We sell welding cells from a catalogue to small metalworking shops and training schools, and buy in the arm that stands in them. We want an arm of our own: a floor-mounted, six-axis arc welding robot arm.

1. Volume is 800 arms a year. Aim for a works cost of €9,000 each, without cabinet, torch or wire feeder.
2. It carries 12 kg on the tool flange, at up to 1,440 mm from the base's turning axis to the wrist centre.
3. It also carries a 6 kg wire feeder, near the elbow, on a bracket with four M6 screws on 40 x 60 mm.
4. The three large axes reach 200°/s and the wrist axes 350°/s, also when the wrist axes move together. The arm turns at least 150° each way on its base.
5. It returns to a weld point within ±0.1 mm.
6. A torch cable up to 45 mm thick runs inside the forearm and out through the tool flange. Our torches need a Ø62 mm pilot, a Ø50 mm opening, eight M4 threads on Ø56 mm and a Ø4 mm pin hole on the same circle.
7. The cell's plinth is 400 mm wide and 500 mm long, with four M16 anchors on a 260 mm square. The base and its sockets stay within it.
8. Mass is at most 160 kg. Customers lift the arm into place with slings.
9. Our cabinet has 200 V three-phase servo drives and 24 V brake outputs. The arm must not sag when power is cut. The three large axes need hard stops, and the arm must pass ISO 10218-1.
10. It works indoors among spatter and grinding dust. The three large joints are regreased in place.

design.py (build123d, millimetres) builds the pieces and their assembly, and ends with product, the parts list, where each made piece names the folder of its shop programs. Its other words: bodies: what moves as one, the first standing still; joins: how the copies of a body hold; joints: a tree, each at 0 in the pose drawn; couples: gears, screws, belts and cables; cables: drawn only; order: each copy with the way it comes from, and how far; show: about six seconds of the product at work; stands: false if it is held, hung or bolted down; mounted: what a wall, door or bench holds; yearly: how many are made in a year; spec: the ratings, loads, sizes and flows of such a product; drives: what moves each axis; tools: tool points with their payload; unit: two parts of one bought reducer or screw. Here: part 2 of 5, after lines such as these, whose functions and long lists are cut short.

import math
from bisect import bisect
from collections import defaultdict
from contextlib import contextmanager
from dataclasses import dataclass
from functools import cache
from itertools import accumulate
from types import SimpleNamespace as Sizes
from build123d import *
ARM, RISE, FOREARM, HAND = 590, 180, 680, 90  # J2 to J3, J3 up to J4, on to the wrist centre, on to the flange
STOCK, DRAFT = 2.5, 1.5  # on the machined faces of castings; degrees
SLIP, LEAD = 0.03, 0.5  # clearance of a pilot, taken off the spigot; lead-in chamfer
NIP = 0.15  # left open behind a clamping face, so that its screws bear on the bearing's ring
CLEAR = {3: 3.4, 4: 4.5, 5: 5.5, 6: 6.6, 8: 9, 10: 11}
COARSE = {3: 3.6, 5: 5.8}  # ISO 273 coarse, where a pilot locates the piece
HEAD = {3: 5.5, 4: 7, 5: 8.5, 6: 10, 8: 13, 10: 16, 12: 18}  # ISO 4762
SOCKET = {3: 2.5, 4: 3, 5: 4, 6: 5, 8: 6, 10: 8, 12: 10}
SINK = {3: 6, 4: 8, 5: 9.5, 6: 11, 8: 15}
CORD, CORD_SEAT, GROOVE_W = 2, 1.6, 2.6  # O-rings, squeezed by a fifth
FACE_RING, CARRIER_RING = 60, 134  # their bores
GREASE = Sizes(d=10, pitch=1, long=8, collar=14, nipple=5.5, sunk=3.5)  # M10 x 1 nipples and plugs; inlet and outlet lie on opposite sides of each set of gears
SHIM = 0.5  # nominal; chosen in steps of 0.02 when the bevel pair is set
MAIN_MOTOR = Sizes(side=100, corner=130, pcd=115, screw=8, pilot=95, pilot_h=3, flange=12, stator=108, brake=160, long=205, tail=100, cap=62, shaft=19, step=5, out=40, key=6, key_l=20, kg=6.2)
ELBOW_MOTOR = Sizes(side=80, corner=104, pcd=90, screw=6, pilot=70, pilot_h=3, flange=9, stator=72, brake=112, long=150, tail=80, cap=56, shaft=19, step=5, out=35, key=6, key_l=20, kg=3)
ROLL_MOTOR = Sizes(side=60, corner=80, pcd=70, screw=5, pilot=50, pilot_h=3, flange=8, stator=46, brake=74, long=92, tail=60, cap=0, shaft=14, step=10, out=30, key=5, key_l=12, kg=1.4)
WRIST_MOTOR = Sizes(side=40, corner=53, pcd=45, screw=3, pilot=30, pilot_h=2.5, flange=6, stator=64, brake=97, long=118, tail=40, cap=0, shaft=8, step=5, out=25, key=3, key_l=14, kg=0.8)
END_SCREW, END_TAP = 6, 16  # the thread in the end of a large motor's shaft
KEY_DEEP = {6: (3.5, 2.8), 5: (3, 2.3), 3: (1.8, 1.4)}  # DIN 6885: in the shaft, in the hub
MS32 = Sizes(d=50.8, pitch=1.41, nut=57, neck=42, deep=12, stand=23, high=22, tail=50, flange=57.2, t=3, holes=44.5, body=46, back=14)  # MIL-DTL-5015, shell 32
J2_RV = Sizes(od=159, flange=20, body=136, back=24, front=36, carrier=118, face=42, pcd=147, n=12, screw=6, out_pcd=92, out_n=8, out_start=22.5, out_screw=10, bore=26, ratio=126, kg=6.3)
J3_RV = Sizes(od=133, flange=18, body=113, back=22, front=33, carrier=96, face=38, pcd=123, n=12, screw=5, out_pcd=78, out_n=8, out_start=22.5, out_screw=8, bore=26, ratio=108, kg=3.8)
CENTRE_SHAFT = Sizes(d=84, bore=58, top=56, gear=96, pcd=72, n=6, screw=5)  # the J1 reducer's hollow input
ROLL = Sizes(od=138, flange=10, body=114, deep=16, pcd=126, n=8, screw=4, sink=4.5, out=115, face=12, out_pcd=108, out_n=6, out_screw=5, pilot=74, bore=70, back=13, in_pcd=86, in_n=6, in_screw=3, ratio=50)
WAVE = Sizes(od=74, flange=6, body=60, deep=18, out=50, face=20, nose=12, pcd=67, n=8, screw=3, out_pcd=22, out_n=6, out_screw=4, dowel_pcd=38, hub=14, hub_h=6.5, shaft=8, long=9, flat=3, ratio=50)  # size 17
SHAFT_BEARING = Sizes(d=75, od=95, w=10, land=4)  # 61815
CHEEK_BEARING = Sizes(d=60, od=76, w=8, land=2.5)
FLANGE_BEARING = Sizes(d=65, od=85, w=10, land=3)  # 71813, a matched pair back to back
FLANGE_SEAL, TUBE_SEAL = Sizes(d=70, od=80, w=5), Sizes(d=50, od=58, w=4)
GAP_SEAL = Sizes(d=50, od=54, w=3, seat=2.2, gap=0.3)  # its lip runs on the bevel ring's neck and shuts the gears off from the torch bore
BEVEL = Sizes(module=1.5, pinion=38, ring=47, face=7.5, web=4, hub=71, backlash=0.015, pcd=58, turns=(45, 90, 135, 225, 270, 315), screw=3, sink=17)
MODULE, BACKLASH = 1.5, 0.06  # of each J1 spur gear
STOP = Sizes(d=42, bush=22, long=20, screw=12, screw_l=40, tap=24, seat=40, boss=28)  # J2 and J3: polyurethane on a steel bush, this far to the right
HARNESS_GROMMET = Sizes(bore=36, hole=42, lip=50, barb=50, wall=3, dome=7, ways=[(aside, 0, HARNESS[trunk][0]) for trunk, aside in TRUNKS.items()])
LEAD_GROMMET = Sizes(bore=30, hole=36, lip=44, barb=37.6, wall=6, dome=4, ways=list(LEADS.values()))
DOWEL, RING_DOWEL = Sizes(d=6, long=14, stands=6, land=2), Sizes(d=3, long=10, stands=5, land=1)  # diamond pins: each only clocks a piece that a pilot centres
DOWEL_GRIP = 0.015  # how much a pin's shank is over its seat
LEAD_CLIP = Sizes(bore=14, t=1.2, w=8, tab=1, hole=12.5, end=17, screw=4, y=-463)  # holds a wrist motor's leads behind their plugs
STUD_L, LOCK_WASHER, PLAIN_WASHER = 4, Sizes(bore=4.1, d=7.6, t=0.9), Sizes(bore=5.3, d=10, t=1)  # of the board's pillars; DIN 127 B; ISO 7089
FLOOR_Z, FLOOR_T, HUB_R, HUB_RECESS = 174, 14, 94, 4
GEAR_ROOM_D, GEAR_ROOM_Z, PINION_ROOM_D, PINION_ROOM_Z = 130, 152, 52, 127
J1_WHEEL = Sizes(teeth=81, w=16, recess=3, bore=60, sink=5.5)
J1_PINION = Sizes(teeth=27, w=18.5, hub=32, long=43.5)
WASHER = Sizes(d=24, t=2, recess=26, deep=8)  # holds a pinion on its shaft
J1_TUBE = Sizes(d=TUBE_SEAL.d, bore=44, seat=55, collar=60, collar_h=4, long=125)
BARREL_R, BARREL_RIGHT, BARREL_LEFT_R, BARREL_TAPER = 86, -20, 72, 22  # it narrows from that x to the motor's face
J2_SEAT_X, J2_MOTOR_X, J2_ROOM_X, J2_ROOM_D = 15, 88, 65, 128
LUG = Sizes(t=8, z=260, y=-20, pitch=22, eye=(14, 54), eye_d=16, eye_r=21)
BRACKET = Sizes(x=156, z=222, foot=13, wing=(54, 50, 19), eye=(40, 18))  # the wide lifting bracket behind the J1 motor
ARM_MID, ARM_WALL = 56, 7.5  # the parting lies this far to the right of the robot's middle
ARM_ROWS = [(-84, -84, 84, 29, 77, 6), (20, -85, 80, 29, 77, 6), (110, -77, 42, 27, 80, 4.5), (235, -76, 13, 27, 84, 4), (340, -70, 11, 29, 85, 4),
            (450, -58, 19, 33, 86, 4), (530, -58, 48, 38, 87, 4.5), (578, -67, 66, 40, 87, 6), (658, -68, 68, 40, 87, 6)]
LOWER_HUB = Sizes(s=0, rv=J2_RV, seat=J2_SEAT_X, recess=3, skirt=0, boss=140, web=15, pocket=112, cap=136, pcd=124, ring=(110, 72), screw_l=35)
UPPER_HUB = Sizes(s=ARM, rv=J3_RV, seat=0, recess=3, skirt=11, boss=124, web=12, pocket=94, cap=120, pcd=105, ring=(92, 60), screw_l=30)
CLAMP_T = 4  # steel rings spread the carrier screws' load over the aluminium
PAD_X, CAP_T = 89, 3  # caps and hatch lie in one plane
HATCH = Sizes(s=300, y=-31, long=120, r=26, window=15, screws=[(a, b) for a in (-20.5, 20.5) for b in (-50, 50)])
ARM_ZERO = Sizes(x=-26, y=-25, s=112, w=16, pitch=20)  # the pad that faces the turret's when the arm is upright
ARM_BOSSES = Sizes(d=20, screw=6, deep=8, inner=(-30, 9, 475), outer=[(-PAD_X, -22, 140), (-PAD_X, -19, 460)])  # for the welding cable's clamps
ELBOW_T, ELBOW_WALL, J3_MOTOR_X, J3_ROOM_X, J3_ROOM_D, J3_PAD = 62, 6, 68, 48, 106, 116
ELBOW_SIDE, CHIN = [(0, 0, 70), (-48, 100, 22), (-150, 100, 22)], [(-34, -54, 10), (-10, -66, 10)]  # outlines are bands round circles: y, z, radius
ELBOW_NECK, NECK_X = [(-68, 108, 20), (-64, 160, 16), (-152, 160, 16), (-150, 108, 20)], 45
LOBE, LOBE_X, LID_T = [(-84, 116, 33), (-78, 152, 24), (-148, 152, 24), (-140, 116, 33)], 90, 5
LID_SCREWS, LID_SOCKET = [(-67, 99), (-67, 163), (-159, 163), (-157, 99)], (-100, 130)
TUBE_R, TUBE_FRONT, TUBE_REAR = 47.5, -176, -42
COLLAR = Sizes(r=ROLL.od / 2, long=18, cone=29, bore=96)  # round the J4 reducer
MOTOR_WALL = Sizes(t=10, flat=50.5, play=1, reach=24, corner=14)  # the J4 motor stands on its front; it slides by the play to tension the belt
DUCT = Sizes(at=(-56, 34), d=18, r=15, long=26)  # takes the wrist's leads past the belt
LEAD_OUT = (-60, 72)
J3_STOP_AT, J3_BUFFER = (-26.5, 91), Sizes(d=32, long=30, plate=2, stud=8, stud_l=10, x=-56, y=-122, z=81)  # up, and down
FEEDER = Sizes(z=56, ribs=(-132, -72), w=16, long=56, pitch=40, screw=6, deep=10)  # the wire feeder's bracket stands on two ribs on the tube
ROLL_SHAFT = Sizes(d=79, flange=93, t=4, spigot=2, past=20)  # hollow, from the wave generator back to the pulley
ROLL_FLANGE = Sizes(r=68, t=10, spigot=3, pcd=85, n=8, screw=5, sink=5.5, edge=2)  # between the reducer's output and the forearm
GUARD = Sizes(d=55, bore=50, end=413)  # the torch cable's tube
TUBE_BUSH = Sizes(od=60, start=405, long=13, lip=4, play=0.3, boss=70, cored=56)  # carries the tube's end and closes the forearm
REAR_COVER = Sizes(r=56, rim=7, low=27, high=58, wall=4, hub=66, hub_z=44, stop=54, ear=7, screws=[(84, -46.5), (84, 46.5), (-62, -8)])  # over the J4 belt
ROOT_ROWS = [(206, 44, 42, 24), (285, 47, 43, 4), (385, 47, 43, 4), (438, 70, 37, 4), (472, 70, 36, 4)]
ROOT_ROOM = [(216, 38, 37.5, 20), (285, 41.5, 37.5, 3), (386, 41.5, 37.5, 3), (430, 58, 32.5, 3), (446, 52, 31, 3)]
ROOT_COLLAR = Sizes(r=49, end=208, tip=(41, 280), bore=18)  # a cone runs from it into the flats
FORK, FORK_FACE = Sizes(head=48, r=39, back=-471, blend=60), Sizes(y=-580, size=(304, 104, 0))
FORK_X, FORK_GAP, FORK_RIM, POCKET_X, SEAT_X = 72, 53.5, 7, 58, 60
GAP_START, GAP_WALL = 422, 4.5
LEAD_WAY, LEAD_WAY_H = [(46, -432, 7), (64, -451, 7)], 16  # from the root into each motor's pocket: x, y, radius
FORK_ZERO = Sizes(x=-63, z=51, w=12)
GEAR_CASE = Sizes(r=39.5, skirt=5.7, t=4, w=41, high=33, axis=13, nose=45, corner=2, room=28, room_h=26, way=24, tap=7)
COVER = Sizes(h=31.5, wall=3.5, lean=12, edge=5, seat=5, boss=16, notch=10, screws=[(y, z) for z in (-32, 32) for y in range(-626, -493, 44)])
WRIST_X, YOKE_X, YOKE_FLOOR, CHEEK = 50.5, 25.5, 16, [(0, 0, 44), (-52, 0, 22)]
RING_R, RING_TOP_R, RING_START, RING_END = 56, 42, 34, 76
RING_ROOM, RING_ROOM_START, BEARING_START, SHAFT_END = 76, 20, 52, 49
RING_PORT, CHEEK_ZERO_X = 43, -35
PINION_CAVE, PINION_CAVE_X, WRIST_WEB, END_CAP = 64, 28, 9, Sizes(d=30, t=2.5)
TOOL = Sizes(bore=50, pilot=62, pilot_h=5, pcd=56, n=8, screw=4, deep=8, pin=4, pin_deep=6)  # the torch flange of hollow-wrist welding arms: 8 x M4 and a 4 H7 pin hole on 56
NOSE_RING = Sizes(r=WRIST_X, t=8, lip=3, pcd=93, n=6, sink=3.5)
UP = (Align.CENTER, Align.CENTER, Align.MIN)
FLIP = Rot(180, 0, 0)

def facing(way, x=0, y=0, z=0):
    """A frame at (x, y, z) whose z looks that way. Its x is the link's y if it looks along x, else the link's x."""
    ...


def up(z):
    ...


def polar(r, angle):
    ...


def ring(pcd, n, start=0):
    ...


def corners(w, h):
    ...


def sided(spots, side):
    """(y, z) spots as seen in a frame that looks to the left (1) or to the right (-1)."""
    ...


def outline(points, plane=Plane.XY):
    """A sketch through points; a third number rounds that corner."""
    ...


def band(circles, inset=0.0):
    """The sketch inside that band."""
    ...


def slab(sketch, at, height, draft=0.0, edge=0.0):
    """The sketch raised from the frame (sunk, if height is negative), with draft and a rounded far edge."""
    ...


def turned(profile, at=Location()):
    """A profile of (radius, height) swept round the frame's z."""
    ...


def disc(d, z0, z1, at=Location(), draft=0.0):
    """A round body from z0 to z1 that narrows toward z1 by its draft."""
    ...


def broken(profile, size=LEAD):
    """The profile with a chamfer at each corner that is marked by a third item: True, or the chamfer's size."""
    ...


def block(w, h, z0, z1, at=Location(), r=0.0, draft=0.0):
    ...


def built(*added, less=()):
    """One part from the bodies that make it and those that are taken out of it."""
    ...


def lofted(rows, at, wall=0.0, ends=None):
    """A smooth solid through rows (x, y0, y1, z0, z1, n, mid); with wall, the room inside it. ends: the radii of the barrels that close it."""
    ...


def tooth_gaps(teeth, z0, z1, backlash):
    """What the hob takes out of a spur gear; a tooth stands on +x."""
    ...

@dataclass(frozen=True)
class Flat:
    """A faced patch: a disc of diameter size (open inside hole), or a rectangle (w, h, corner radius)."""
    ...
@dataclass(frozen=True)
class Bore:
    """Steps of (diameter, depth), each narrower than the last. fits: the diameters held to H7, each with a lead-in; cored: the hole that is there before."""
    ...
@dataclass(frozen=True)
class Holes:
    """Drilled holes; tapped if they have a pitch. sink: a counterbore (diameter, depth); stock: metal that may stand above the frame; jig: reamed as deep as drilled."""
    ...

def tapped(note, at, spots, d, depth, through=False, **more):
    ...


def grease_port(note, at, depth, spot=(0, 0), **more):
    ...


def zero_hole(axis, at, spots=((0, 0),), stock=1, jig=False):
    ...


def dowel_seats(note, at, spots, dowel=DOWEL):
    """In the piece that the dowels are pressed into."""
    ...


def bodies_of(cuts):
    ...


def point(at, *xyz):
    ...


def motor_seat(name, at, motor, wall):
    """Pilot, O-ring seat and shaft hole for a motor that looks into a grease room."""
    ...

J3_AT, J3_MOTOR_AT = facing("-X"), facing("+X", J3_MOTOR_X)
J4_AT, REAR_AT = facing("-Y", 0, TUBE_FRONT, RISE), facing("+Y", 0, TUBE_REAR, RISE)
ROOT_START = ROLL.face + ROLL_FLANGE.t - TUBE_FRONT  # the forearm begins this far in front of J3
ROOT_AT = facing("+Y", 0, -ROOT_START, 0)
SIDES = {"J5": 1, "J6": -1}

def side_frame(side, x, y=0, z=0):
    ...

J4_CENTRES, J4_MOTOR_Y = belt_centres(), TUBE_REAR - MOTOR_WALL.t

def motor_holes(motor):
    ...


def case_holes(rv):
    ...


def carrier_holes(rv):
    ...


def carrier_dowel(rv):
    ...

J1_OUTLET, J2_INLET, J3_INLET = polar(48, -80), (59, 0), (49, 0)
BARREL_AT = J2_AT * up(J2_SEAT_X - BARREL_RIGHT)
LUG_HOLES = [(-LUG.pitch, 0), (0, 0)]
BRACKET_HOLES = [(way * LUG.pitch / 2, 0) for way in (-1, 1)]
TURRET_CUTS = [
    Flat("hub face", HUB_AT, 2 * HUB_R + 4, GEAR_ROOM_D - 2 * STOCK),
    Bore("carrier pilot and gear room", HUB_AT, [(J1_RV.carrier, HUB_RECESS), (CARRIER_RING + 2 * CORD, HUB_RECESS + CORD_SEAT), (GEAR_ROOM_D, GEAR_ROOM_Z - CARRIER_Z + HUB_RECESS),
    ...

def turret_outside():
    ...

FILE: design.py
@cache
def turret_rooms():
    """The inside of the shoulder barrel."""
    seat, room, out = (BARREL_RIGHT - x for x in (J2_SEAT_X, J2_ROOM_X, J2_MOTOR_X))
    shaft = PINION_ROOM_D / 2 - STOCK
    return turned([(0, 10), (J2_RV.od / 2 - 2, 10), (J2_RV.od / 2 - 2, seat + STOCK, 2), (J2_ROOM_D / 2 + 1, seat + STOCK), (J2_ROOM_D / 2 + 1, room), (shaft, room), (shaft, out - 10), (0, out - 10)], BARREL_AT)


@cache
def make_turret():
    with BuildPart() as turret:
        add(turret_outside())
        add(turret_rooms(), mode=Mode.SUBTRACT)
        add(bodies_of(TURRET_CUTS), mode=Mode.SUBTRACT)
    return turret.part


@cache
def make_lifting_lug():
    (x, y), left = LUG.eye, -LUG.pitch - 11
    with BuildPart() as lug:
        with BuildSketch():
            add(outline([(left, -12, 6), (x + 14, -12, 14), (x + 14, y - 6), (x, y + 14), (left + 6, y + 10, 8), (left + 6, y - 16, 6), (-2, y - 20, 6), (-2, 11, 6), (left, 11, 6)]))
            with Locations(LUG.eye):
                Circle(LUG.eye_r)
                Circle(LUG.eye_d / 2, mode=Mode.SUBTRACT)
            with Locations(*LUG_HOLES):
                Circle(CLEAR[8] / 2, mode=Mode.SUBTRACT)
        extrude(amount=LUG.t)
    return lug.part


@cache
def make_lifting_bracket():
    x, y, r = BRACKET.wing
    with BuildPart() as bracket:
        with BuildSketch():
            add(band([*[(*spot, BRACKET.foot) for spot in BRACKET_HOLES], (x, y, r), (-x, y, r)]))
            with Locations((0, y - 2)):
                SlotOverall(*BRACKET.eye, mode=Mode.SUBTRACT)
            with Locations(*BRACKET_HOLES):
                Circle(CLEAR[8] / 2, mode=Mode.SUBTRACT)
        extrude(amount=LUG.t)
    return bracket.part


def tip_r(gear):
    return MODULE * (gear.teeth + 2) / 2


def keyway(bore, key, z0, z1):
    reach = bore / 2 + KEY_DEEP[key][1]
    return block(reach, key, z0, z1, Pos(reach / 2, 0))


# Turned pieces: profiles of (radius, height), from the top of the bore outward and down
J1_WHEEL_PROFILE = broken([(J1_WHEEL.bore / 2, J1_WHEEL.w, True), (tip_r(J1_WHEEL), J1_WHEEL.w, True), (tip_r(J1_WHEEL), 0, True), (CENTRE_SHAFT.d / 2, 0, True),
                           (CENTRE_SHAFT.d / 2, J1_WHEEL.recess), (J1_WHEEL.bore / 2, J1_WHEEL.recess)])
J1_WHEEL_HOLES = Holes("screws", up(J1_WHEEL.w), ring(CENTRE_SHAFT.pcd, CENTRE_SHAFT.n), CLEAR[5], J1_WHEEL.w - J1_WHEEL.recess, sink=(SINK[5], J1_WHEEL.sink))
J1_PINION_PROFILE = broken([(MAIN_MOTOR.shaft / 2, J1_PINION.long, True), (J1_PINION.hub / 2, J1_PINION.long, True), (J1_PINION.hub / 2, J1_PINION.w), (tip_r(J1_PINION), J1_PINION.w, True),
                            (tip_r(J1_PINION), 0, 1), (WASHER.recess / 2, 0, True), (WASHER.recess / 2, WASHER.deep), (MAIN_MOTOR.shaft / 2, WASHER.deep)])
J1_TUBE_SEAT = J1_TUBE.seat - 0.06  # bonded into the turret with retaining compound, which seals it too
J1_TUBE_PROFILE = broken([(J1_TUBE.bore / 2, 0, 1.5), (J1_TUBE.collar / 2, 0, True), (J1_TUBE.collar / 2, -J1_TUBE.collar_h), (J1_TUBE_SEAT / 2, -J1_TUBE.collar_h),
                          (J1_TUBE_SEAT / 2, GEAR_ROOM_Z - FLOOR_Z, 1), (J1_TUBE.d / 2, GEAR_ROOM_Z - FLOOR_Z), (J1_TUBE.d / 2, -J1_TUBE.long, 1), (J1_TUBE.bore / 2, -J1_TUBE.long, 1.5)])


@cache
def make_j1_wheel():
    with BuildPart() as wheel:
        revolve(outline(J1_WHEEL_PROFILE, Plane.XZ), Axis.Z)
        add(tooth_gaps(J1_WHEEL.teeth, -1, J1_WHEEL.w + 1, BACKLASH), mode=Mode.SUBTRACT)
        add(J1_WHEEL_HOLES.bodies(), mode=Mode.SUBTRACT)
    return wheel.part


@cache
def make_j1_pinion():
    with BuildPart() as pinion:
        revolve(outline(J1_PINION_PROFILE, Plane.XZ), Axis.Z)
        add(tooth_gaps(J1_PINION.teeth, -1, J1_PINION.w + 1, BACKLASH), mode=Mode.SUBTRACT)
        add(keyway(MAIN_MOTOR.shaft, MAIN_MOTOR.key, 0, J1_PINION.long), mode=Mode.SUBTRACT)
    return pinion.part


@cache
def make_end_washer():
    with BuildPart() as washer:
        Cylinder(WASHER.d / 2, WASHER.t, align=UP)
        Hole(CLEAR[END_SCREW] / 2)
    return washer.part


@cache
def make_j1_cable_tube():
    with BuildPart() as tube:
        revolve(outline(J1_TUBE_PROFILE, Plane.XZ), Axis.Z)
    return tube.part


# ================================================================ lower arm
ARM_PLANE = Plane((0, 0, 0), (0, 0, 1), (-1, 0, 0))
HATCH_AT = facing("-X", -PAD_X, HATCH.y, HATCH.s)
ARM_ZERO_AT = facing("+X", ARM_ZERO.x, ARM_ZERO.y, ARM_ZERO.s)
ARM_BOSSES_AT = {"inner": facing("+X", *ARM_BOSSES.inner), "lower": facing("-X", *ARM_BOSSES.outer[0]), "upper": facing("-X", *ARM_BOSSES.outer[1])}


def hub_frames(hub):
    """The face that lies on the reducer's carrier, the seat of the screws, and the face under the cap."""
    x = hub.seat - hub.rv.face
    return facing("+X", x, 0, hub.s), facing("-X", x - hub.web, 0, hub.s), facing("-X", -PAD_X, 0, hub.s)


def hub_cuts(name, hub):
    on_carrier, seat, outer = hub_frames(hub)
    high, skirt = hub.recess + hub.skirt, [(hub.rv.body + 2, hub.skirt)] if hub.skirt else []
    return [
        Flat(f"{name} boss", on_carrier * up(high), hub.boss + 4, hub.rv.carrier - 2 * STOCK),
        Bore(f"{name} carrier pilot", on_carrier * up(high), [*skirt, (hub.rv.carrier, high), (FACE_RING + 2 * CORD, high + CORD_SEAT)], (hub.rv.carrier,), stock=STOCK),
        Holes(f"{name} carrier screws", on_carrier, carrier_holes(hub.rv), CLEAR[hub.rv.out_screw], hub.web),
        dowel_seats(f"{name} carrier dowel", on_carrier, carrier_dowel(hub.rv)),
        Flat(f"{name} cap seat", outer, hub.boss + 4, hub.pocket),
        Flat(f"{name} screw seats", seat, hub.pocket - 1),
        grease_port(f"{name} grease outlet", seat, hub.web - CORD_SEAT),
        tapped(f"{name} cap screws", outer, ring(hub.pcd, 4, 45), 4, 9),
    ]


LOWER_ARM_CUTS = [*hub_cuts("J2", LOWER_HUB), *hub_cuts("J3", UPPER_HUB), Flat("hatch seat", HATCH_AT, (2 * HATCH.r + 4, HATCH.long + 2 * HATCH.r + 4, 0)),
                  tapped("hatch screws", HATCH_AT, HATCH.screws, 4, 14, True),
                  Flat("zeroing pad", ARM_ZERO_AT, (ARM_ZERO.pitch + ARM_ZERO.w + 12, ARM_ZERO.w + 12, 10)), zero_hole("J2", ARM_ZERO_AT, [(way * ARM_ZERO.pitch / 2, 0) for way in (1, -1)], 0),
                  zero_hole("J3", facing("+Y", -ARM_MID, ARM_ROWS[-1][2] - 1, ARM), jig=True),
                  *[cut for name, at in ARM_BOSSES_AT.items() for cut in (Flat(f"{name} clamp seat", at, ARM_BOSSES.d + 2), tapped(f"{name} clamp thread", at, [(0, 0)], ARM_BOSSES.screw, ARM_BOSSES.deep))]]


def hatch_outline(r):
    return band([(0, -HATCH.long / 2, r), (0, HATCH.long / 2, r)])


@cache
def lower_arm_outside():
    with BuildPart() as arm:
        add(lofted([(*row, ARM_MID) for row in ARM_ROWS], ARM_PLANE, ends=(ARM_ROWS[0][2], ARM_ROWS[-1][2])))
        for hub in (LOWER_HUB, UPPER_HUB):
            on_carrier, _, outer = hub_frames(hub)
            add(disc(hub.boss + 1, -14, hub.recess + hub.skirt + STOCK, on_carrier, DRAFT))
            add(disc(hub.boss + 1, -22, STOCK, outer, DRAFT))
        add(slab(hatch_outline(HATCH.r + 1), HATCH_AT * up(-14), 14 + STOCK, DRAFT))
        add(slab(band([(way * ARM_ZERO.pitch / 2, 0, ARM_ZERO.w / 2 + 0.5) for way in (1, -1)]), ARM_ZERO_AT * up(-6), 6 + STOCK, 3))
        add([disc(ARM_BOSSES.d + 1, -16, STOCK, at, 3) for at in ARM_BOSSES_AT.values()])
    return arm.part


@cache
def lower_arm_rooms():
    """The cable way from hub to hub, the two screw pockets and the hatch."""
    with BuildPart() as rooms:
        add(lofted([(*row, ARM_MID) for row in [(36, -80, 66, 29, 77, 5), *ARM_ROWS[2:-3], (530, -58, 42, 38, 87, 4.5), (560, -58, 48, 39, 87, 5)]], ARM_PLANE, ARM_WALL))
        for hub in (LOWER_HUB, UPPER_HUB):
            _, seat, outer = hub_frames(hub)
            add(disc(hub.boss - 4, -30, -0.5, seat), mode=Mode.SUBTRACT)
            top = (outer.position - seat.position).length + 25
            add(turned([(0, STOCK), (hub.pocket / 2 - 3, STOCK), (hub.pocket / 2 - 2, -1), (hub.pocket / 2, -1), (hub.pocket / 2, top - 23), (hub.pocket / 2 - 1, top), (0, top)], seat))
            add(disc(hub.pocket - 4, -2, 0, seat), mode=Mode.SUBTRACT)
            add([disc(10, -15, 0, outer * Pos(*spot)) for spot in ring(hub.pcd, 4, 45)], mode=Mode.SUBTRACT)
        add([disc(ARM_BOSSES.d - 4, -16, 0, at) for at in ARM_BOSSES_AT.values()], mode=Mode.SUBTRACT)
        add(slab(hatch_outline(HATCH.window), HATCH_AT * up(-20), 45, 0.5))
    return rooms.part


@cache
def make_lower_arm():
    with BuildPart() as arm:
        add(lower_arm_outside())
        add(lower_arm_rooms(), mode=Mode.SUBTRACT)
        add(bodies_of(LOWER_ARM_CUTS), mode=Mode.SUBTRACT)
    return arm.part


def hub_cap(hub):
    with BuildPart() as cap:
        Cylinder(hub.cap / 2, CAP_T, align=UP)
        Hole(HARNESS_GROMMET.hole / 2)
        with PolarLocations(hub.pcd / 2, 4, 45):
            Hole(CLEAR[4] / 2)
    return cap.part


@cache
def make_lower_hub_cap():
    return hub_cap(LOWER_HUB)


@cache
def make_upper_hub_cap():
    return hub_cap(UPPER_HUB)


def clamp_ring(hub):
    with BuildPart() as washer:
        Cylinder(hub.ring[0] / 2, CLAMP_T, align=UP)
        Hole(hub.ring[1] / 2)
        with Locations(*carrier_holes(hub.rv)):
            Hole(CLEAR[hub.rv.out_screw] / 2)
    return washer.part


@cache
def make_lower_clamp_ring():
    return clamp_ring(LOWER_HUB)


@cache
def make_upper_clamp_ring():
    return clamp_ring(UPPER_HUB)


@cache
def make_arm_hatch():
    with BuildPart() as hatch:
        extrude(hatch_outline(HATCH.r), amount=CAP_T)
        with Locations(*HATCH.screws, (0, 0)):
            Hole(CLEAR[4] / 2)
    return hatch.part


# ================================================================ elbow
LID_AT, J3_STOP = facing("-X", -LOBE_X), facing("-X", -STOP.seat, *J3_STOP_AT)
LEAD_OUT_AT, J3_BUFFER_AT = facing("+X", ELBOW_T, *LEAD_OUT), facing("-Z", J3_BUFFER.x, J3_BUFFER.y, J3_BUFFER.z)
FEEDER_AT = Pos(0, sum(FEEDER.ribs) / 2, RISE + FEEDER.z)
ROLL_HOLES, ROLL_OUT_HOLES, ROLL_IN_HOLES = ring(ROLL.pcd, ROLL.n, 180 / ROLL.n), ring(ROLL.out_pcd, ROLL.out_n), ring(ROLL.in_pcd, ROLL.in_n)
BEHIND_MOTOR_AT = REAR_AT * Pos(J4_CENTRES, 0)
# Seen from behind: the wall that carries motor and cover, and the corners that lie over the motor's screws
MOTOR_CORNERS = [(J4_CENTRES + MOTOR_WALL.reach, way * MOTOR_WALL.reach, MOTOR_WALL.corner) for way in (-1, 1)]
EARS = [(*spot, REAR_COVER.ear) for spot in REAR_COVER.screws]
REAR_OUTLINE = [(0, 0, REAR_COVER.r), EARS[0], *MOTOR_CORNERS, EARS[1], (0, 0, REAR_COVER.r), (*DUCT.at, DUCT.r + 1), EARS[2]]
REAR_FACE = Sizes(x=24, size=(204, 116, 0))
ELBOW_CUTS = [
    Flat("lid seat", LID_AT * Pos(-112, -130), (140, 110, 0)),
    tapped("lid screws", LID_AT, sided(LID_SCREWS, -1), 4, 9),
    Flat("J3 reducer seat", J3_AT, J3_RV.od + 6, J3_ROOM_D),
    Bore("J3 reducer pilot", J3_AT, [(J3_RV.body, J3_RV.back + 1)], (J3_RV.body,), J3_ROOM_D),
    tapped("J3 reducer screws", J3_AT, case_holes(J3_RV), J3_RV.screw, 14),
    Flat("stop seat", J3_STOP, STOP.boss + 2),
    tapped("stop screw", J3_STOP, [(0, 0)], STOP.screw, STOP.tap),
    Flat("buffer seat", J3_BUFFER_AT, J3_BUFFER.d + 2),
    tapped("buffer thread", J3_BUFFER_AT, [(0, 0)], J3_BUFFER.stud, J3_BUFFER.stud_l + 0.5, True),
    *[Flat(f"{end} feeder rib", Pos(0, y, RISE + FEEDER.z), (FEEDER.long + 12, FEEDER.w + 12, 10)) for end, y in zip(("front", "rear"), FEEDER.ribs)],
    tapped("feeder threads", FEEDER_AT, corners(FEEDER.pitch, FEEDER.ribs[1] - FEEDER.ribs[0]), FEEDER.screw, FEEDER.deep),
    Flat("J4 motor seat", facing("+X", MOTOR_WALL.flat, J4_MOTOR_Y - 11, RISE), (22, ROLL_MOTOR.side + 22, 10), stock=sum(MOTOR_CORNERS[0][::2]) + 1 - MOTOR_WALL.flat),
    zero_hole("J4", Pos(0, TUBE_FRONT + COLLAR.long / 2, RISE + COLLAR.r)),
    zero_hole("J3", facing("+Y", ELBOW_T / 2, ELBOW_SIDE[0][2] - 1)),
    Flat("J3 motor seat", J3_MOTOR_AT, J3_PAD + 4, PINION_ROOM_D - 2 * STOCK),
    motor_seat("J3", J3_MOTOR_AT, ELBOW_MOTOR, J3_MOTOR_X - J3_ROOM_X + 1),
    tapped("J3 motor screws", J3_MOTOR_AT, motor_holes(ELBOW_MOTOR), ELBOW_MOTOR.screw, 13),  # blind: the grease lies behind them
    grease_port("J3 grease inlet", J3_MOTOR_AT, J3_MOTOR_X - J3_ROOM_X, J3_INLET),
    Bore("grommet hole", LEAD_OUT_AT, [(LEAD_GROMMET.hole, ELBOW_WALL + 1)]),
    Flat("J4 reducer seat", J4_AT, 2 * COLLAR.r + 10, ROLL.body - 2 * STOCK),
    Bore("J4 reducer pilot", J4_AT, [(ROLL.body, ROLL.deep + 1)], (ROLL.body,), COLLAR.bore),
    tapped("J4 reducer screws", J4_AT, ROLL_HOLES, ROLL.screw, 12.5),
    Flat("rear cover seat", REAR_AT * Pos(REAR_FACE.x, 0), REAR_FACE.size),
    Bore("J4 shaft bearing seat", REAR_AT, [(SHAFT_BEARING.od, SHAFT_BEARING.w + 0.5)], (SHAFT_BEARING.od,), SHAFT_BEARING.od - 2 * STOCK),
    Bore("J4 motor hole", BEHIND_MOTOR_AT, [(ROLL_MOTOR.pilot + 2 * MOTOR_WALL.play, MOTOR_WALL.t + 0.5)]),
    Holes("J4 motor screws", BEHIND_MOTOR_AT, motor_holes(ROLL_MOTOR), ROLL_MOTOR.screw + 2 * MOTOR_WALL.play, MOTOR_WALL.t),
    Holes("duct", REAR_AT, [DUCT.at], DUCT.d, DUCT.long),
    tapped("rear cover screws", REAR_AT, REAR_COVER.screws[:2], 4, MOTOR_WALL.t + 4, True),
    tapped("third rear cover screw", REAR_AT, REAR_COVER.screws[2:], 4, 8),
]
TUBE_L = TUBE_REAR - TUBE_FRONT


def motor_wall():
    """It thins toward both sides, for draft."""
    front, half = -MOTOR_WALL.t - STOCK, REAR_FACE.size[0] / 2 + REAR_FACE.x
    with BuildPart() as wall:
        add(slab(band(REAR_OUTLINE), REAR_AT * up(STOCK), -2 * MOTOR_WALL.t))
        add(slab(outline([(-half, 5), (-half, front), (0, front - half * math.tan(math.radians(1))), (half, front), (half, 5)]), Pos(0, TUBE_REAR, RISE - half), 2 * half), mode=Mode.INTERSECT)
    return wall.part


@cache
def elbow_outside():
    with BuildPart() as elbow:
        add(turned([(0, STOCK), (COLLAR.r, STOCK), (COLLAR.r, -COLLAR.long, 4), (TUBE_R, -COLLAR.cone, 4), (TUBE_R, MOTOR_WALL.t + 16 - TUBE_L, 6), (REAR_COVER.r - 2, MOTOR_WALL.t + 2 - TUBE_L), (0, MOTOR_WALL.t + 2 - TUBE_L)], J4_AT))
        add(motor_wall())
        add([slab(band([(0, y, r - 2), (x, y, r - 3)]), REAR_AT * up(-MOTOR_WALL.t), -long) for x, y, r, long in ((*DUCT.at, DUCT.r + 2, 8), (*EARS[2][:2], REAR_COVER.ear + 2, 7))])
        add(slab(band([*ELBOW_SIDE, *CHIN]), facing("+X"), ELBOW_T, DRAFT, 7))
        add(slab(band(ELBOW_NECK), facing("+X"), NECK_X, DRAFT, 6))
        add(slab(band(LOBE), facing("+X"), -LOBE_X - STOCK, 1))
        add(disc(J3_PAD + 1, ELBOW_T - J3_MOTOR_X - 1, STOCK, J3_MOTOR_AT, 3))
        add(disc(J3_RV.od + 3, -1, STOCK, J3_AT, 3))
        add(disc(STOP.boss + 4, -STOP.seat - 1, STOCK, J3_STOP, 3))
        add(slab(band([(*J3_STOP_AT, 7), (LOBE[0][0] + 26, LOBE[0][1] - 4, 7)]), facing("+X", 1), 3 - STOP.seat, DRAFT))  # a web from the stop to the connector housing
        add(block(J3_BUFFER.d + 2, 10, 0, J3_BUFFER.d / 2 + 1 - J3_BUFFER.x, facing("-X", 0, J3_BUFFER.y, J3_BUFFER.z - STOCK + 4), 3, 1))
        add([block(FEEDER.w, 22, 0, FEEDER.long / 2, facing(way, 0, y, RISE + FEEDER.z + STOCK - 11), 3, DRAFT) for y in FEEDER.ribs for way in ("+X", "-X")])
    return elbow.part


@cache
def elbow_rooms():
    """The tube, the cable ways through neck and body, and the connector housing."""
    inner = TUBE_R - ELBOW_WALL
    with BuildPart() as rooms:
        add(slab(band(ELBOW_SIDE, ELBOW_WALL + 1), facing("+X", ELBOW_WALL), ELBOW_T - 2 * ELBOW_WALL, 0, 3))
        add(slab(band(ELBOW_NECK, ELBOW_WALL + 1), facing("+X", ELBOW_WALL + 1), NECK_X - 2 * ELBOW_WALL - 3))
        add(disc(2 * ELBOW_SIDE[0][2] - 2, 0, ELBOW_T, facing("+X")), mode=Mode.SUBTRACT)
        with BuildSketch(mode=Mode.PRIVATE) as housing:
            add(band(LOBE, ELBOW_WALL + 2))
            with Locations(*LID_SCREWS):
                Circle(7, mode=Mode.SUBTRACT)
        add(slab(housing.sketch, facing("+X", -ELBOW_WALL), -LOBE_X - 20))
        add(slab(band([(-80, 122, 14), (-80, 150, 14), (-138, 150, 14), (-138, 122, 14)]), facing("+X", -20), 40))
        add([disc(2 * COLLAR.r - 2, 0, -ROLL.deep - 7, J4_AT), disc(2 * REAR_COVER.r, 0, -MOTOR_WALL.t - 7, REAR_AT)], mode=Mode.SUBTRACT)
        front, rear, floor = ROLL.body / 2 - STOCK, SHAFT_BEARING.od / 2 - STOCK, STOCK - ROLL.deep - 1
        add(turned([(0, 25), (front, 25), (front, floor), (COLLAR.bore / 2, floor), (COLLAR.bore / 2, floor - 8), (inner, floor - 15), (inner, MOTOR_WALL.t + 8 - TUBE_L),
                    (rear, MOTOR_WALL.t + 2 - TUBE_L), (rear, -25 - TUBE_L), (0, -25 - TUBE_L)], J4_AT))
    return rooms.part

@cache
def elbow_grease_room():
    shaft = PINION_ROOM_D / 2 - STOCK
    return turned([(0, -25), (J3_ROOM_D / 2 + 0.5, -25), (J3_ROOM_D / 2 + 1.5, 0), (J3_ROOM_D / 2 + 1.5, J3_ROOM_X), (shaft, J3_ROOM_X), (shaft, J3_MOTOR_X + STOCK), (shaft - 1, J3_MOTOR_X + 25), (0, J3_MOTOR_X + 25)], facing("+X"))


@cache
def make_elbow():
    with BuildPart() as elbow:
        add(elbow_outside())
        add([elbow_rooms(), elbow_grease_room()], mode=Mode.SUBTRACT)
        add(bodies_of(ELBOW_CUTS), mode=Mode.SUBTRACT)
    return elbow.part


TRUNK_SCREWS = [(LID_SOCKET[0] + u, LID_SOCKET[1] + v) for u, v in corners(MS32.holes, MS32.holes)]
LID_TAPS = [tapped("socket screws", up(LID_T), TRUNK_SCREWS, 4, LID_T, True)]


@cache
def make_elbow_lid():
    with BuildPart() as lid:
        extrude(band(LOBE, 2), amount=LID_T)
        with Locations(*LID_SCREWS):
            Hole(CLEAR[4] / 2)
        with Locations(LID_SOCKET):
            Hole(MS32.body / 2 + 0.5)
        add(bodies_of(LID_TAPS), mode=Mode.SUBTRACT)
    return lid.part


# The J4 shaft and the forearm's flange are drawn from the reducer's seat, with z forward
SHAFT_FACE, SHAFT_SHOULDER = -ROLL.back, SHAFT_BEARING.w - TUBE_L
ROLL_SHAFT_PROFILE = broken([(ROLL.bore / 2, SHAFT_FACE + ROLL_SHAFT.spigot, True), ((ROLL.pilot - SLIP) / 2, SHAFT_FACE + ROLL_SHAFT.spigot, True), ((ROLL.pilot - SLIP) / 2, SHAFT_FACE), (ROLL_SHAFT.flange / 2, SHAFT_FACE, 0.3),
                             (ROLL_SHAFT.flange / 2, SHAFT_FACE - ROLL_SHAFT.t, 0.3), (ROLL_SHAFT.d / 2, SHAFT_FACE - ROLL_SHAFT.t), (ROLL_SHAFT.d / 2, SHAFT_SHOULDER, 0.3), (SHAFT_BEARING.d / 2, SHAFT_SHOULDER),
                             (SHAFT_BEARING.d / 2, -TUBE_L - ROLL_SHAFT.past, True), (ROLL.bore / 2, -TUBE_L - ROLL_SHAFT.past, True)])
ROLL_SHAFT_HOLES = Holes("screws", up(SHAFT_FACE), ROLL_IN_HOLES, COARSE[ROLL.in_screw], ROLL_SHAFT.t)
FLANGE_FRONT, FLANGE_PILOT = ROLL.face + ROLL_FLANGE.t, (ROLL.pilot - SLIP) / 2
ROLL_FLANGE_PROFILE = broken([(ROLL.bore / 2, FLANGE_FRONT + ROLL_FLANGE.spigot, True), (FLANGE_PILOT, FLANGE_FRONT + ROLL_FLANGE.spigot, True), (FLANGE_PILOT, FLANGE_FRONT), (ROLL_FLANGE.r, FLANGE_FRONT, ROLL_FLANGE.edge),
                              (ROLL_FLANGE.r, ROLL.face, True), (FLANGE_PILOT, ROLL.face), (FLANGE_PILOT, ROLL.face - ROLL_FLANGE.spigot, True), (ROLL.bore / 2, ROLL.face - ROLL_FLANGE.spigot, True)])
ROOT_SCREWS = ring(ROLL_FLANGE.pcd, ROLL_FLANGE.n, 180 / ROLL_FLANGE.n)
ROLL_FLANGE_CUTS = [Holes("reducer screws", up(FLANGE_FRONT), ROLL_OUT_HOLES, COARSE[ROLL.out_screw], ROLL_FLANGE.t, sink=(SINK[ROLL.out_screw], ROLL_FLANGE.sink)),
                    Holes("forearm screws", up(ROLL.face) * FLIP, ROOT_SCREWS, COARSE[ROLL_FLANGE.screw], ROLL_FLANGE.t, sink=(SINK[ROLL_FLANGE.screw], ROLL_FLANGE.sink)),
                    zero_hole("J4", facing("+Y", 0, ROLL_FLANGE.r, ROLL.face + (ROLL_FLANGE.t - ROLL_FLANGE.edge) / 2), stock=0, jig=True)]
GUARD_SEAT = GUARD.d + 0.2  # the drawn tube is bonded in, held square in a jig
REAR_COVER_CUTS = [
    Flat("rim", FLIP * Pos(REAR_FACE.x, 0), REAR_FACE.size, stock=1.5),
    Bore("guard tube seat", up(REAR_COVER.hub_z) * FLIP, [(GUARD_SEAT, REAR_COVER.stop - REAR_COVER.hub_z), (GUARD.bore, REAR_COVER.high - REAR_COVER.hub_z + 1)], cored=GUARD.bore - 4, stock=1),
    Holes("screws", up(REAR_COVER.rim), REAR_COVER.screws, CLEAR[4], REAR_COVER.rim, sink=(SINK[4] + 0.5, 1.5)),
]
GUARD_L = TUBE_REAR + REAR_COVER.stop + GUARD.end
BUSH_SEAT, BUSH_BORE = TUBE_BUSH.od + 0.1, GUARD.d + TUBE_BUSH.play
BUSH_PROFILE = broken([(GUARD.bore / 2, TUBE_BUSH.long, 1.5), (BUSH_SEAT / 2, TUBE_BUSH.long, 1), (BUSH_SEAT / 2, 0), (BUSH_BORE / 2, 0, 1), (BUSH_BORE / 2, TUBE_BUSH.long - TUBE_BUSH.lip),
                       (GUARD.bore / 2, TUBE_BUSH.long - TUBE_BUSH.lip, True)])


@cache
def make_j4_shaft():
    with BuildPart() as shaft:
        revolve(outline(ROLL_SHAFT_PROFILE, Plane.XZ), Axis.Z)
        add(ROLL_SHAFT_HOLES.bodies(), mode=Mode.SUBTRACT)
    return shaft.part


@cache
def make_forearm_flange():
    with BuildPart() as flange:
        revolve(outline(ROLL_FLANGE_PROFILE, Plane.XZ), Axis.Z)
        add(bodies_of(ROLL_FLANGE_CUTS), mode=Mode.SUBTRACT)
    return flange.part


def rear_cover_trays(wall):
    """A low tray over the belt and a high one in which the leads turn; with a wall, the room in them."""
    trays = (([(0, 0, REAR_COVER.r - 4), *[(x, y, r - 0.5) for x, y, r in MOTOR_CORNERS]], REAR_COVER.low), ([(0, 0, REAR_COVER.r - 1), (*DUCT.at, DUCT.r)], REAR_COVER.high))
    return [slab(band(circles, wall), up(-2.5 if wall else 0), high + (2.5 - wall if wall else 0), DRAFT, 6 - wall) for circles, high in trays]


@cache
def rear_cover_outside():
    return built(slab(band(REAR_OUTLINE), up(-1.5), REAR_COVER.rim + 1.5, DRAFT, 1.5), *rear_cover_trays(0))


@cache
def rear_cover_room():
    with BuildPart() as room:
        add(rear_cover_trays(REAR_COVER.wall))
        add(disc(REAR_COVER.hub + 1, REAR_COVER.high, REAR_COVER.hub_z, draft=3), mode=Mode.SUBTRACT)
        add(disc(GUARD.bore - 3, 0, REAR_COVER.high + 1))
    return room.part


@cache
def make_rear_cover():
    with BuildPart() as cover:
        add(rear_cover_outside())
        add(rear_cover_room(), mode=Mode.SUBTRACT)
        add(bodies_of(REAR_COVER_CUTS), mode=Mode.SUBTRACT)
    return cover.part


@cache
def make_tube_bush():
    with BuildPart() as bush:
        revolve(outline(BUSH_PROFILE, Plane.XZ), Axis.Z)
    return bush.part


@cache
def make_guard_tube():
    with BuildPart() as tube:
        Cylinder(GUARD.d / 2, GUARD_L, align=UP)
        Hole(GUARD.bore / 2)
    return tube.part


# ================================================================ forearm
WAVE_HOLES, WAVE_OUT_HOLES, WAVE_DOWELS = ring(WAVE.pcd, WAVE.n, 180 / WAVE.n), ring(WAVE.out_pcd, WAVE.out_n), ring(WAVE.dowel_pcd, 2, 90)
BUSH_AT = facing("+Y", 0, -TUBE_BUSH.start)
CLIP_SCREW, CLIP_PAD = (LEAD_CLIP.y, LEAD_CLIP.hole), (LEAD_CLIP.w + 2, 2 * LEAD_CLIP.hole)
WAVE_PAD = WAVE.od + 2


def clip_pad_at(side):
    return side_frame(side, SEAT_X, LEAD_CLIP.y, LEAD_CLIP.hole / 2)


def beam_cuts(axis):
    side = SIDES[axis]
    seat, rim = side_frame(side, SEAT_X, -FOREARM), side_frame(side, FORK_X)
    return [
        Flat(f"{axis} cover seat", side_frame(side, FORK_X, FORK_FACE.y), FORK_FACE.size),
        Flat(f"{axis} reducer seat", seat, WAVE_PAD + 4, WAVE.body - 2 * STOCK),
        Bore(f"{axis} reducer pilot", seat, [(WAVE.body, SEAT_X - FORK_GAP + 0.5)], (WAVE.body,), WAVE.body - 2 * STOCK),
        tapped(f"{axis} reducer screws", seat, WAVE_HOLES, WAVE.screw, SEAT_X - FORK_GAP, True),
        tapped(f"{axis} cover screws", rim, sided(COVER.screws, side), 4, 9),
        Flat(f"{axis} clip seat", clip_pad_at(side), (CLIP_PAD[0] + 3, CLIP_PAD[1] + 3, 5)),
        tapped(f"{axis} clip screw", side_frame(side, SEAT_X, *CLIP_SCREW), [(0, 0)], LEAD_CLIP.screw, 6),
    ]


FOREARM_CUTS = [
    *beam_cuts("J5"), *beam_cuts("J6"),
    Flat("root face", ROOT_AT, 2 * ROOT_COLLAR.r + 12, ROLL.pilot - 2 * STOCK),
    Bore("flange pilot", ROOT_AT, [(ROLL.pilot, ROOT_COLLAR.bore + 0.5)], (ROLL.pilot,), ROLL.pilot - 2 * STOCK),
    tapped("flange screws", ROOT_AT, ROOT_SCREWS, ROLL_FLANGE.screw, 13),
    Bore("bush seat", BUSH_AT, [(TUBE_BUSH.od, TUBE_BUSH.long)], cored=TUBE_BUSH.cored),
    zero_hole("J5", Pos(FORK_ZERO.x, -FOREARM, FORK_ZERO.z), jig=True),
]


def root_body(rows):
    """Flat faces from section to section, with a facet on each corner; top and bottom fall from the middle by the draft."""
    def across(s, half, high, facet):
        low = high - (half - facet) * math.tan(math.radians(DRAFT))
        left = [(half - facet, -low), (half, facet - low), (half, low - facet), (half - facet, low)]
        return outline([(0, -high), *left, (0, high), *[(-x, z) for x, z in left[::-1]]], Plane.XZ.offset(s))
    with BuildPart() as root:
        loft([across(*row) for row in rows], ruled=True)
    return root.part


def fork_outline(inset=0.0):
    """A beam from the side: a strap that swells into a round head on the J5 axis."""
    head, r, blend, rise = FORK.head - inset, FORK.r - inset, FORK.blend + inset, FORK.r + FORK.blend
    turn = math.degrees(math.asin(rise / (head + blend)))
    neck, meet = polar(head + blend, turn)[0] - FOREARM, polar(head, turn)
    with BuildSketch() as sketch:
        with BuildLine():
            ThreePointArc((meet[0] - FOREARM, meet[1]), (-FOREARM - head, 0), (meet[0] - FOREARM, -meet[1]))
            ThreePointArc((FORK.back, r), (FORK.back + r, 0), (FORK.back, -r))
            for way in (1, -1):
                Line((FORK.back, way * r), (neck, way * r))
                TangentArc((neck, way * r), (meet[0] - FOREARM, way * meet[1]), tangent=(-1, 0))
        make_face()
    return sketch.sketch


def fork_gap(grow=0.0):
    """The room between the two beams, for the torch cable and the wrist."""
    inner, far = FORK_GAP - 20, FOREARM + 90
    plan = [(-12, -GAP_START - 22, 22), (-inner, -GAP_START - 62, 20), (-inner, -far, 20), (inner, -far, 20), (inner, -GAP_START - 62, 20), (12, -GAP_START - 22, 22)]
    return slab(band(plan, -grow), up(-FORK_X), 2 * FORK_X)


@cache
def forearm_outside():
    with BuildPart() as forearm:
        for side in (1, -1):
            add(slab(fork_outline(), facing("+X"), side * (FORK_X + STOCK), DRAFT))
        add(root_body(ROOT_ROWS))
        add(block(FORK_ZERO.w + 2, 12, 0, FORK_X + STOCK, facing("-X", 0, -FOREARM, FORK_ZERO.z - 5), 3, 1))
        r, tip = ROOT_COLLAR.tip
        add(turned([(0, STOCK), (ROOT_COLLAR.r, STOCK), (ROOT_COLLAR.r, ROOT_START - ROOT_COLLAR.end), (r, ROOT_START - tip), (0, ROOT_START - tip)], ROOT_AT))
    return forearm.part


@cache
def forearm_rooms():
    """The hollow root, the gap, and a pocket in each beam for its motor."""
    with BuildPart() as rooms:
        add(root_body(ROOT_ROOM))
        add([fork_gap(GAP_WALL), disc(TUBE_BUSH.boss + 1, TUBE_BUSH.start - GAP_START - 4, 0, BUSH_AT, DRAFT)], mode=Mode.SUBTRACT)
        add(disc(ROLL.pilot - 2 * STOCK, 25, -ROOT_COLLAR.bore - 4, ROOT_AT))
        add(disc(TUBE_BUSH.cored, TUBE_BUSH.start - 2, GAP_START + 14, facing("-Y")))
        with BuildSketch(mode=Mode.PRIVATE) as pocket:
            add(fork_outline(FORK_RIM))
            with Locations(*COVER.screws):
                Circle(5.5, mode=Mode.SUBTRACT)
        for side in SIDES.values():
            with BuildPart(mode=Mode.PRIVATE) as motor_room:
                add(slab(pocket.sketch, facing("+X", side * POCKET_X), side * (FORK_X + 20 - POCKET_X)))
                add([disc(WAVE_PAD, -3, STOCK, side_frame(side, SEAT_X, -FOREARM)), block(*CLIP_PAD, -3, STOCK, clip_pad_at(side), 4)], mode=Mode.SUBTRACT)
                add(slab(band([(side * x, y, r) for x, y, r in LEAD_WAY]), up(-LEAD_WAY_H / 2), LEAD_WAY_H))
                add(disc(WAVE.body - 2 * STOCK, FORK_GAP - SEAT_X - 1, 4, side_frame(side, SEAT_X, -FOREARM)))
            add(motor_room.part)
        add(fork_gap())
    return rooms.part


@cache
def make_forearm():
    with BuildPart() as forearm:
        add(forearm_outside())
        add(forearm_rooms(), mode=Mode.SUBTRACT)
        add(bodies_of(FOREARM_CUTS), mode=Mode.SUBTRACT)
    return forearm.part


COVER_INSET = FORK_X * math.tan(math.radians(DRAFT))


def outward(spot):
    return math.copysign(90, spot[1])


# The cover rises from z = 0; turned over, it fits the other beam
COVER_CUTS = [Flat("rim", FLIP * Pos(FORK_FACE.y, 0), FORK_FACE.size, stock=1.5),
              *[Flat("screw seat", Pos(*spot, COVER.seat) * Rot(0, 0, outward(spot)) * Pos(COVER.notch / 2, 0), (2 * COVER.notch, COVER.notch, COVER.notch / 2 - 0.5), stock=COVER.h - COVER.seat) for spot in COVER.screws],
              Holes("screws", up(COVER.seat), COVER.screws, CLEAR[4], COVER.seat)]


@cache
def cover_outside():
    flare = 1.5 * math.tan(math.radians(COVER.lean))
    notch = band([(0, 0, COVER.notch / 2 - 1), (COVER.notch, 0, COVER.notch / 2 - 0.99)])
    return built(slab(fork_outline(COVER_INSET - flare), up(-1.5), COVER.h + 1.5, COVER.lean, COVER.edge),
                 less=[slab(notch, Pos(*spot, COVER.h + 1) * Rot(0, 0, outward(spot)), COVER.seat + 0.5 - COVER.h, 2) for spot in COVER.screws])


@cache
def cover_room():
    with BuildPart() as room:
        add(slab(fork_outline(COVER_INSET + COVER.wall - 0.4), up(-2.5), COVER.h + 2.5 - COVER.wall, COVER.lean, 2))
        add([disc(COVER.boss, COVER.h, -3, Pos(*spot), 1) for spot in COVER.screws], mode=Mode.SUBTRACT)
    return room.part.solids().sort_by(SortBy.VOLUME)[-1]


@cache
def make_side_cover():
    with BuildPart() as cover:
        add(cover_outside())
        add(cover_room(), mode=Mode.SUBTRACT)
        add(bodies_of(COVER_CUTS), mode=Mode.SUBTRACT)
    return cover.part


# The gear case lies on the reducer's face at z = 0, and its nose points along +x. Two of the reducer's screws lie under the nose; the other six hold both
NOSE_CORNERS = [(GEAR_CASE.nose - GEAR_CASE.corner, way * (GEAR_CASE.w / 2 - GEAR_CASE.corner), GEAR_CASE.corner) for way in (-1, 1)]
GEAR_CASE_FOOT, GEAR_CASE_BODY = [(0, 0, GEAR_CASE.r), *NOSE_CORNERS], [(0, 0, GEAR_CASE.w / 2 + 0.5), *NOSE_CORNERS]
GEAR_CASE_MOTOR_AT, GEAR_CASE_SCREWS, HIDDEN_SCREWS = facing("+X", GEAR_CASE.nose, 0, GEAR_CASE.axis), WAVE_HOLES[1:-1], [WAVE_HOLES[0], WAVE_HOLES[-1]]
GEAR_CASE_CUTS = [
    Bore("reducer pilot and gear room", up(-GEAR_CASE.skirt) * FLIP, [(WAVE.od + SLIP, GEAR_CASE.skirt), (GEAR_CASE.room, GEAR_CASE.skirt + GEAR_CASE.room_h)], (WAVE.od + SLIP,)),
    Holes("screws", FLIP, GEAR_CASE_SCREWS, COARSE[WAVE.screw], GEAR_CASE.t),
    Holes("room for screw heads", FLIP, HIDDEN_SCREWS, COARSE[WAVE.screw], 0, sink=(HEAD[WAVE.screw] + 1, WAVE.screw + 0.5)),
    Bore("motor pilot and pinion way", GEAR_CASE_MOTOR_AT, [(WRIST_MOTOR.pilot, WRIST_MOTOR.pilot_h + 0.5), (GEAR_CASE.way, GEAR_CASE.nose - 5)], (WRIST_MOTOR.pilot,)),
    tapped("motor screws", GEAR_CASE_MOTOR_AT, motor_holes(WRIST_MOTOR), WRIST_MOTOR.screw, GEAR_CASE.tap),
]


@cache
def make_wrist_gear_case():
    with BuildPart() as case:
        add(slab(band(GEAR_CASE_FOOT), up(-GEAR_CASE.skirt), GEAR_CASE.skirt + GEAR_CASE.t))
        extrude(band(GEAR_CASE_BODY), amount=GEAR_CASE.high)
        add(bodies_of(GEAR_CASE_CUTS), mode=Mode.SUBTRACT)
    return case.part


# ================================================================ wrist and flange
J6_AT = facing("-Y")
RING_AT = J6_AT * up(RING_END)
WAVE_FACE_X = SEAT_X - WAVE.face
NOSE_HOLES = ring(NOSE_RING.pcd, NOSE_RING.n, 30)
CHEEK_SEAT = CHEEK_BEARING.od - 0.04  # the support bearing is pressed in
RING_PORTS = [facing(way, 0, -RING_PORT, side * RING_R) for way, side in (("+Z", 1), ("-Z", -1))]  # plugged flush; a nipple goes in for the service
WRIST_CUTS = [
    *[Flat(f"{axis} cheek", side_frame(side, WRIST_X, -17), (132, 100, 0)) for axis, side in SIDES.items()],
    Bore("J5 output seat", side_frame(1, WRIST_X), [(WAVE.body + 2, WRIST_X - SEAT_X + WAVE.deep + 0.8), (WAVE.out, WRIST_X - WAVE_FACE_X)], (WAVE.out,)),
    Holes("J5 output screws", side_frame(1, WAVE_FACE_X), WAVE_OUT_HOLES, CLEAR[WAVE.out_screw], WRIST_WEB + 1),
    dowel_seats("J5 output dowels", side_frame(1, WAVE_FACE_X), WAVE_DOWELS),
    Holes("room for the output's nose", side_frame(1, WAVE_FACE_X), [(0, 0)], WAVE.nose + 1, WRIST_WEB + 1),
    Bore("support bearing seat and pinion room", side_frame(-1, WRIST_X), [(CHEEK_SEAT, CHEEK_BEARING.w), (PINION_CAVE, WRIST_X - PINION_CAVE_X), (END_CAP.d, WRIST_X + WAVE_FACE_X - WRIST_WEB)], (CHEEK_SEAT,)),
    Flat("yoke", facing("+Y", 0, -YOKE_FLOOR), (2 * YOKE_X, 130, 10), stock=YOKE_FLOOR + CHEEK[0][2]),
    Flat("ring face", RING_AT, 2 * RING_R + 6, RING_ROOM - 2 * STOCK),
    Bore("flange bearing seat and gear room", RING_AT, [(FLANGE_BEARING.od, RING_END - BEARING_START), (RING_ROOM, RING_END - RING_ROOM_START), (GAP_SEAL.od, RING_END - RING_ROOM_START + GAP_SEAL.seat),
                                                        (TOOL.bore, RING_END - YOKE_FLOOR + 0.5)], (FLANGE_BEARING.od,), TOOL.bore - 2 * STOCK),
    tapped("retainer screws", RING_AT, NOSE_HOLES, 3, 9),
    *[grease_port(f"J6 grease {way}", at, RING_R - RING_ROOM / 2 + 0.5, sink=(GREASE.collar + 2, GREASE.sunk)) for way, at in zip(("inlet", "outlet"), RING_PORTS)],
    zero_hole("J5", Pos(CHEEK_ZERO_X, 0, CHEEK[0][2])),
]


@cache
def wrist_outside():
    with BuildPart() as wrist:
        for side in (1, -1):
            add(slab(band(CHEEK), facing("+X", side * (YOKE_X - STOCK)), side * (WRIST_X - YOKE_X + 2 * STOCK), DRAFT, 6))
        add(turned([(0, YOKE_FLOOR - STOCK), (RING_TOP_R - 2, YOKE_FLOOR - STOCK + 1), (RING_R, RING_START, 10), (RING_R, RING_END + STOCK), (0, RING_END + STOCK)], J6_AT))
        for side, pocket, floor in ((1, WAVE.out, WAVE_FACE_X), (-1, PINION_CAVE, PINION_CAVE_X)):
            add(block(200, 200, STOCK, 10, side_frame(side, WRIST_X)), mode=Mode.SUBTRACT)
            add(disc(pocket - 2 * STOCK, STOCK + 0.1, floor + STOCK - WRIST_X, side_frame(side, WRIST_X), 3), mode=Mode.SUBTRACT)
    return wrist.part


@cache
def wrist_room():
    r, small = RING_ROOM / 2 - STOCK, TOOL.bore / 2 - STOCK
    return turned([(0, 5), (small - 1, 5), (small, RING_ROOM_START + STOCK), (r, RING_ROOM_START + STOCK, 3), (r, RING_END + 25), (0, RING_END + 25)], J6_AT)


@cache
def make_wrist():
    with BuildPart() as wrist:
        add(wrist_outside())
        add(wrist_room(), mode=Mode.SUBTRACT)
        add(bodies_of(WRIST_CUTS), mode=Mode.SUBTRACT)
    return wrist.part


BEARING_END = BEARING_START + 2 * FLANGE_BEARING.w
FLANGE_PROFILE = broken([(TOOL.bore / 2, HAND, True), (TOOL.pilot / 2, HAND, True), (TOOL.pilot / 2, HAND - TOOL.pilot_h), (FLANGE_SEAL.d / 2, HAND - TOOL.pilot_h, True), (FLANGE_SEAL.d / 2, BEARING_END, True),
                         (FLANGE_BEARING.d / 2, BEARING_END), (FLANGE_BEARING.d / 2, SHAFT_END, True), (TOOL.bore / 2, SHAFT_END, True)])
# Six screws draw the bevel ring up to the shaft: it clamps the inner rings, which preloads the pair, and two dowels key it
RING_SCREWS, RING_DOWELS = [polar(BEVEL.pcd / 2, turn) for turn in BEVEL.turns], ring(BEVEL.pcd, 2)
FLANGE_HOLES = [tapped("torch screws", up(HAND), ring(TOOL.pcd, TOOL.n, 180 / TOOL.n), TOOL.screw, TOOL.deep),
                Holes("torch pin", up(HAND), [(TOOL.pcd / 2, 0)], TOOL.pin, TOOL.pin_deep, through=False, reamed=True),
                Holes("bevel ring screws", up(HAND), RING_SCREWS, CLEAR[BEVEL.screw], HAND - SHAFT_END, sink=(SINK[BEVEL.screw], BEVEL.sink))]
FLANGE_DOWELS = dowel_seats("bevel ring dowels", up(SHAFT_END) * FLIP, RING_DOWELS, RING_DOWEL)
NOSE_PROFILE = broken([(FLANGE_SEAL.od / 2 - 2, NOSE_RING.t, True), (NOSE_RING.r, NOSE_RING.t, 0.7), (NOSE_RING.r, NIP), ((FLANGE_BEARING.od - SLIP) / 2, NIP), ((FLANGE_BEARING.od - SLIP) / 2, BEARING_END - RING_END, True),
                       (FLANGE_SEAL.od / 2, BEARING_END - RING_END, True), (FLANGE_SEAL.od / 2, NOSE_RING.t - NOSE_RING.lip), (FLANGE_SEAL.od / 2 - 2, NOSE_RING.t - NOSE_RING.lip)])
NOSE_CUTS = [Holes("screws", up(NOSE_RING.t), NOSE_HOLES, COARSE[3], NOSE_RING.t, sink=(SINK[3], NOSE_RING.sink)),
             zero_hole("J6", up(NOSE_RING.t), [(NOSE_RING.pcd / 2 - 1, 0)], 0)]  # it lines up with the torch's pin hole


@cache
def make_flange_shaft():
    with BuildPart() as shaft:
        revolve(outline(FLANGE_PROFILE, Plane.XZ), Axis.Z)
        add(bodies_of([*FLANGE_HOLES, FLANGE_DOWELS]), mode=Mode.SUBTRACT)
    return shaft.part


@cache
def make_ring_shim():
    with BuildPart() as shim:
        Cylinder(BEVEL.hub / 2, SHIM, align=UP)
        Hole(FLANGE_BEARING.d / 2 + 0.15)
    return shim.part


@cache
def make_pinion_shim():
    with BuildPart() as shim:
        Cylinder(WAVE.out / 2 - 1, SHIM, align=UP)
        Hole(WAVE.nose / 2 + 0.15)
        with Locations(*WAVE_OUT_HOLES):
            Hole(CLEAR[WAVE.out_screw] / 2)
    return shim.part


@cache
def make_flange_retainer():
    with BuildPart() as retainer:
        revolve(outline(NOSE_PROFILE, Plane.XZ), Axis.Z)
        add(bodies_of(NOSE_CUTS), mode=Mode.SUBTRACT)
    return retainer.part


# ================================================================ bought: fasteners and small parts
def hexagon(flats, z0, z1, at=Location()):
    with BuildSketch() as sketch:
        RegularPolygon(flats / 2, 6, major_radius=False)
    return slab(sketch.sketch, at * up(z0), z1 - z0)


def hoop(bore, od, z0, z1, edge=0.0):
    return turned(broken([(bore / 2, z0, edge), (od / 2, z0, edge), (od / 2, z1, edge), (bore / 2, z1, edge)]))


def radial(r, z, turn=0):
    """A frame on a round part's flank that looks outward."""
    return Rot(0, 0, turn) * facing("+X", r, 0, z)


def thread(male, d, pitch, at, z0, z1):
    return [{"male": male, "d": d, "pitch": pitch, "from": point(at, 0, 0, z0), "to": point(at, 0, 0, z1)}]


@cache
def make_screw(d, long):
    return built(turned(broken([(0, -long), (d / 2, -long, min(0.12 * d, 0.6)), (d / 2, 0), (HEAD[d] / 2, 0), (HEAD[d] / 2, d, 0.09 * d), (0, d)])), less=[hexagon(SOCKET[d], 0.45 * d, d)])


@cache
def make_set_screw(d, long):
    return built(turned(broken([(0, -long), (d / 2, -long, 0.12 * d), (d / 2, 0), (0, 0)])), less=[hexagon(d / 2, -1.5, 0)])


def make_button_screw():
    """ISO 7380, M6 x 12."""
    return built(turned([(0, -12), (2.4, -12), (3, -11.4), (3, 0), (5.25, 0), (5.25, 0.5), (4.7, 1.35), (3.7, 2.4), (2.2, 3.3), (0, 3.3)]), less=[hexagon(4, 1.2, 3.3)])


def make_nut():
    """ISO 4032, M6."""
    return built(hexagon(10, 0, 5.2), less=[disc(6, 0, 5.2)])


def make_lock_washer():
    return built(hoop(LOCK_WASHER.bore, LOCK_WASHER.d, 0, LOCK_WASHER.t))


def make_plain_washer():
    return built(hoop(PLAIN_WASHER.bore, PLAIN_WASHER.d, 0, PLAIN_WASHER.t))


def make_dowel(dowel):
    """A round shank, and a head that is relieved to a land on each side of the x axis."""
    r, shank, half = dowel.d / 2, dowel.long - dowel.stands, dowel.land / 2
    with BuildPart() as pin:
        add(turned(broken([(0, shank), (r - 0.005, shank), (r - 0.005, dowel.long, dowel.d / 10), (0, dowel.long)])))
        add(slab(outline([(half, r), (-half, r), (-0.7 * r, 0), (-half, -r), (half, -r), (0.7 * r, 0)]), up(shank), dowel.stands), mode=Mode.INTERSECT)
        add(turned(broken([(0, 0), (r + DOWEL_GRIP / 2, 0, dowel.d / 10), (r + DOWEL_GRIP / 2, shank), (0, shank)])))
    return pin.part


def key_outline(drive):
    with BuildSketch() as sketch:
        SlotOverall(drive.key_l, drive.key, rotation=90)
    return sketch.sketch


def key_seat(drive):
    """The floor of the keyway in a motor's shaft."""
    return radial(drive.shaft / 2 - KEY_DEEP[drive.key][0], drive.key_l / 2 + 1.5 - drive.out)


def make_key(drive):
    return built(slab(key_outline(drive), Location(), drive.key))


@cache
def make_o_ring(bore):
    with BuildPart() as seal:
        Torus((bore + CORD) / 2, CORD / 2)
    return seal.part
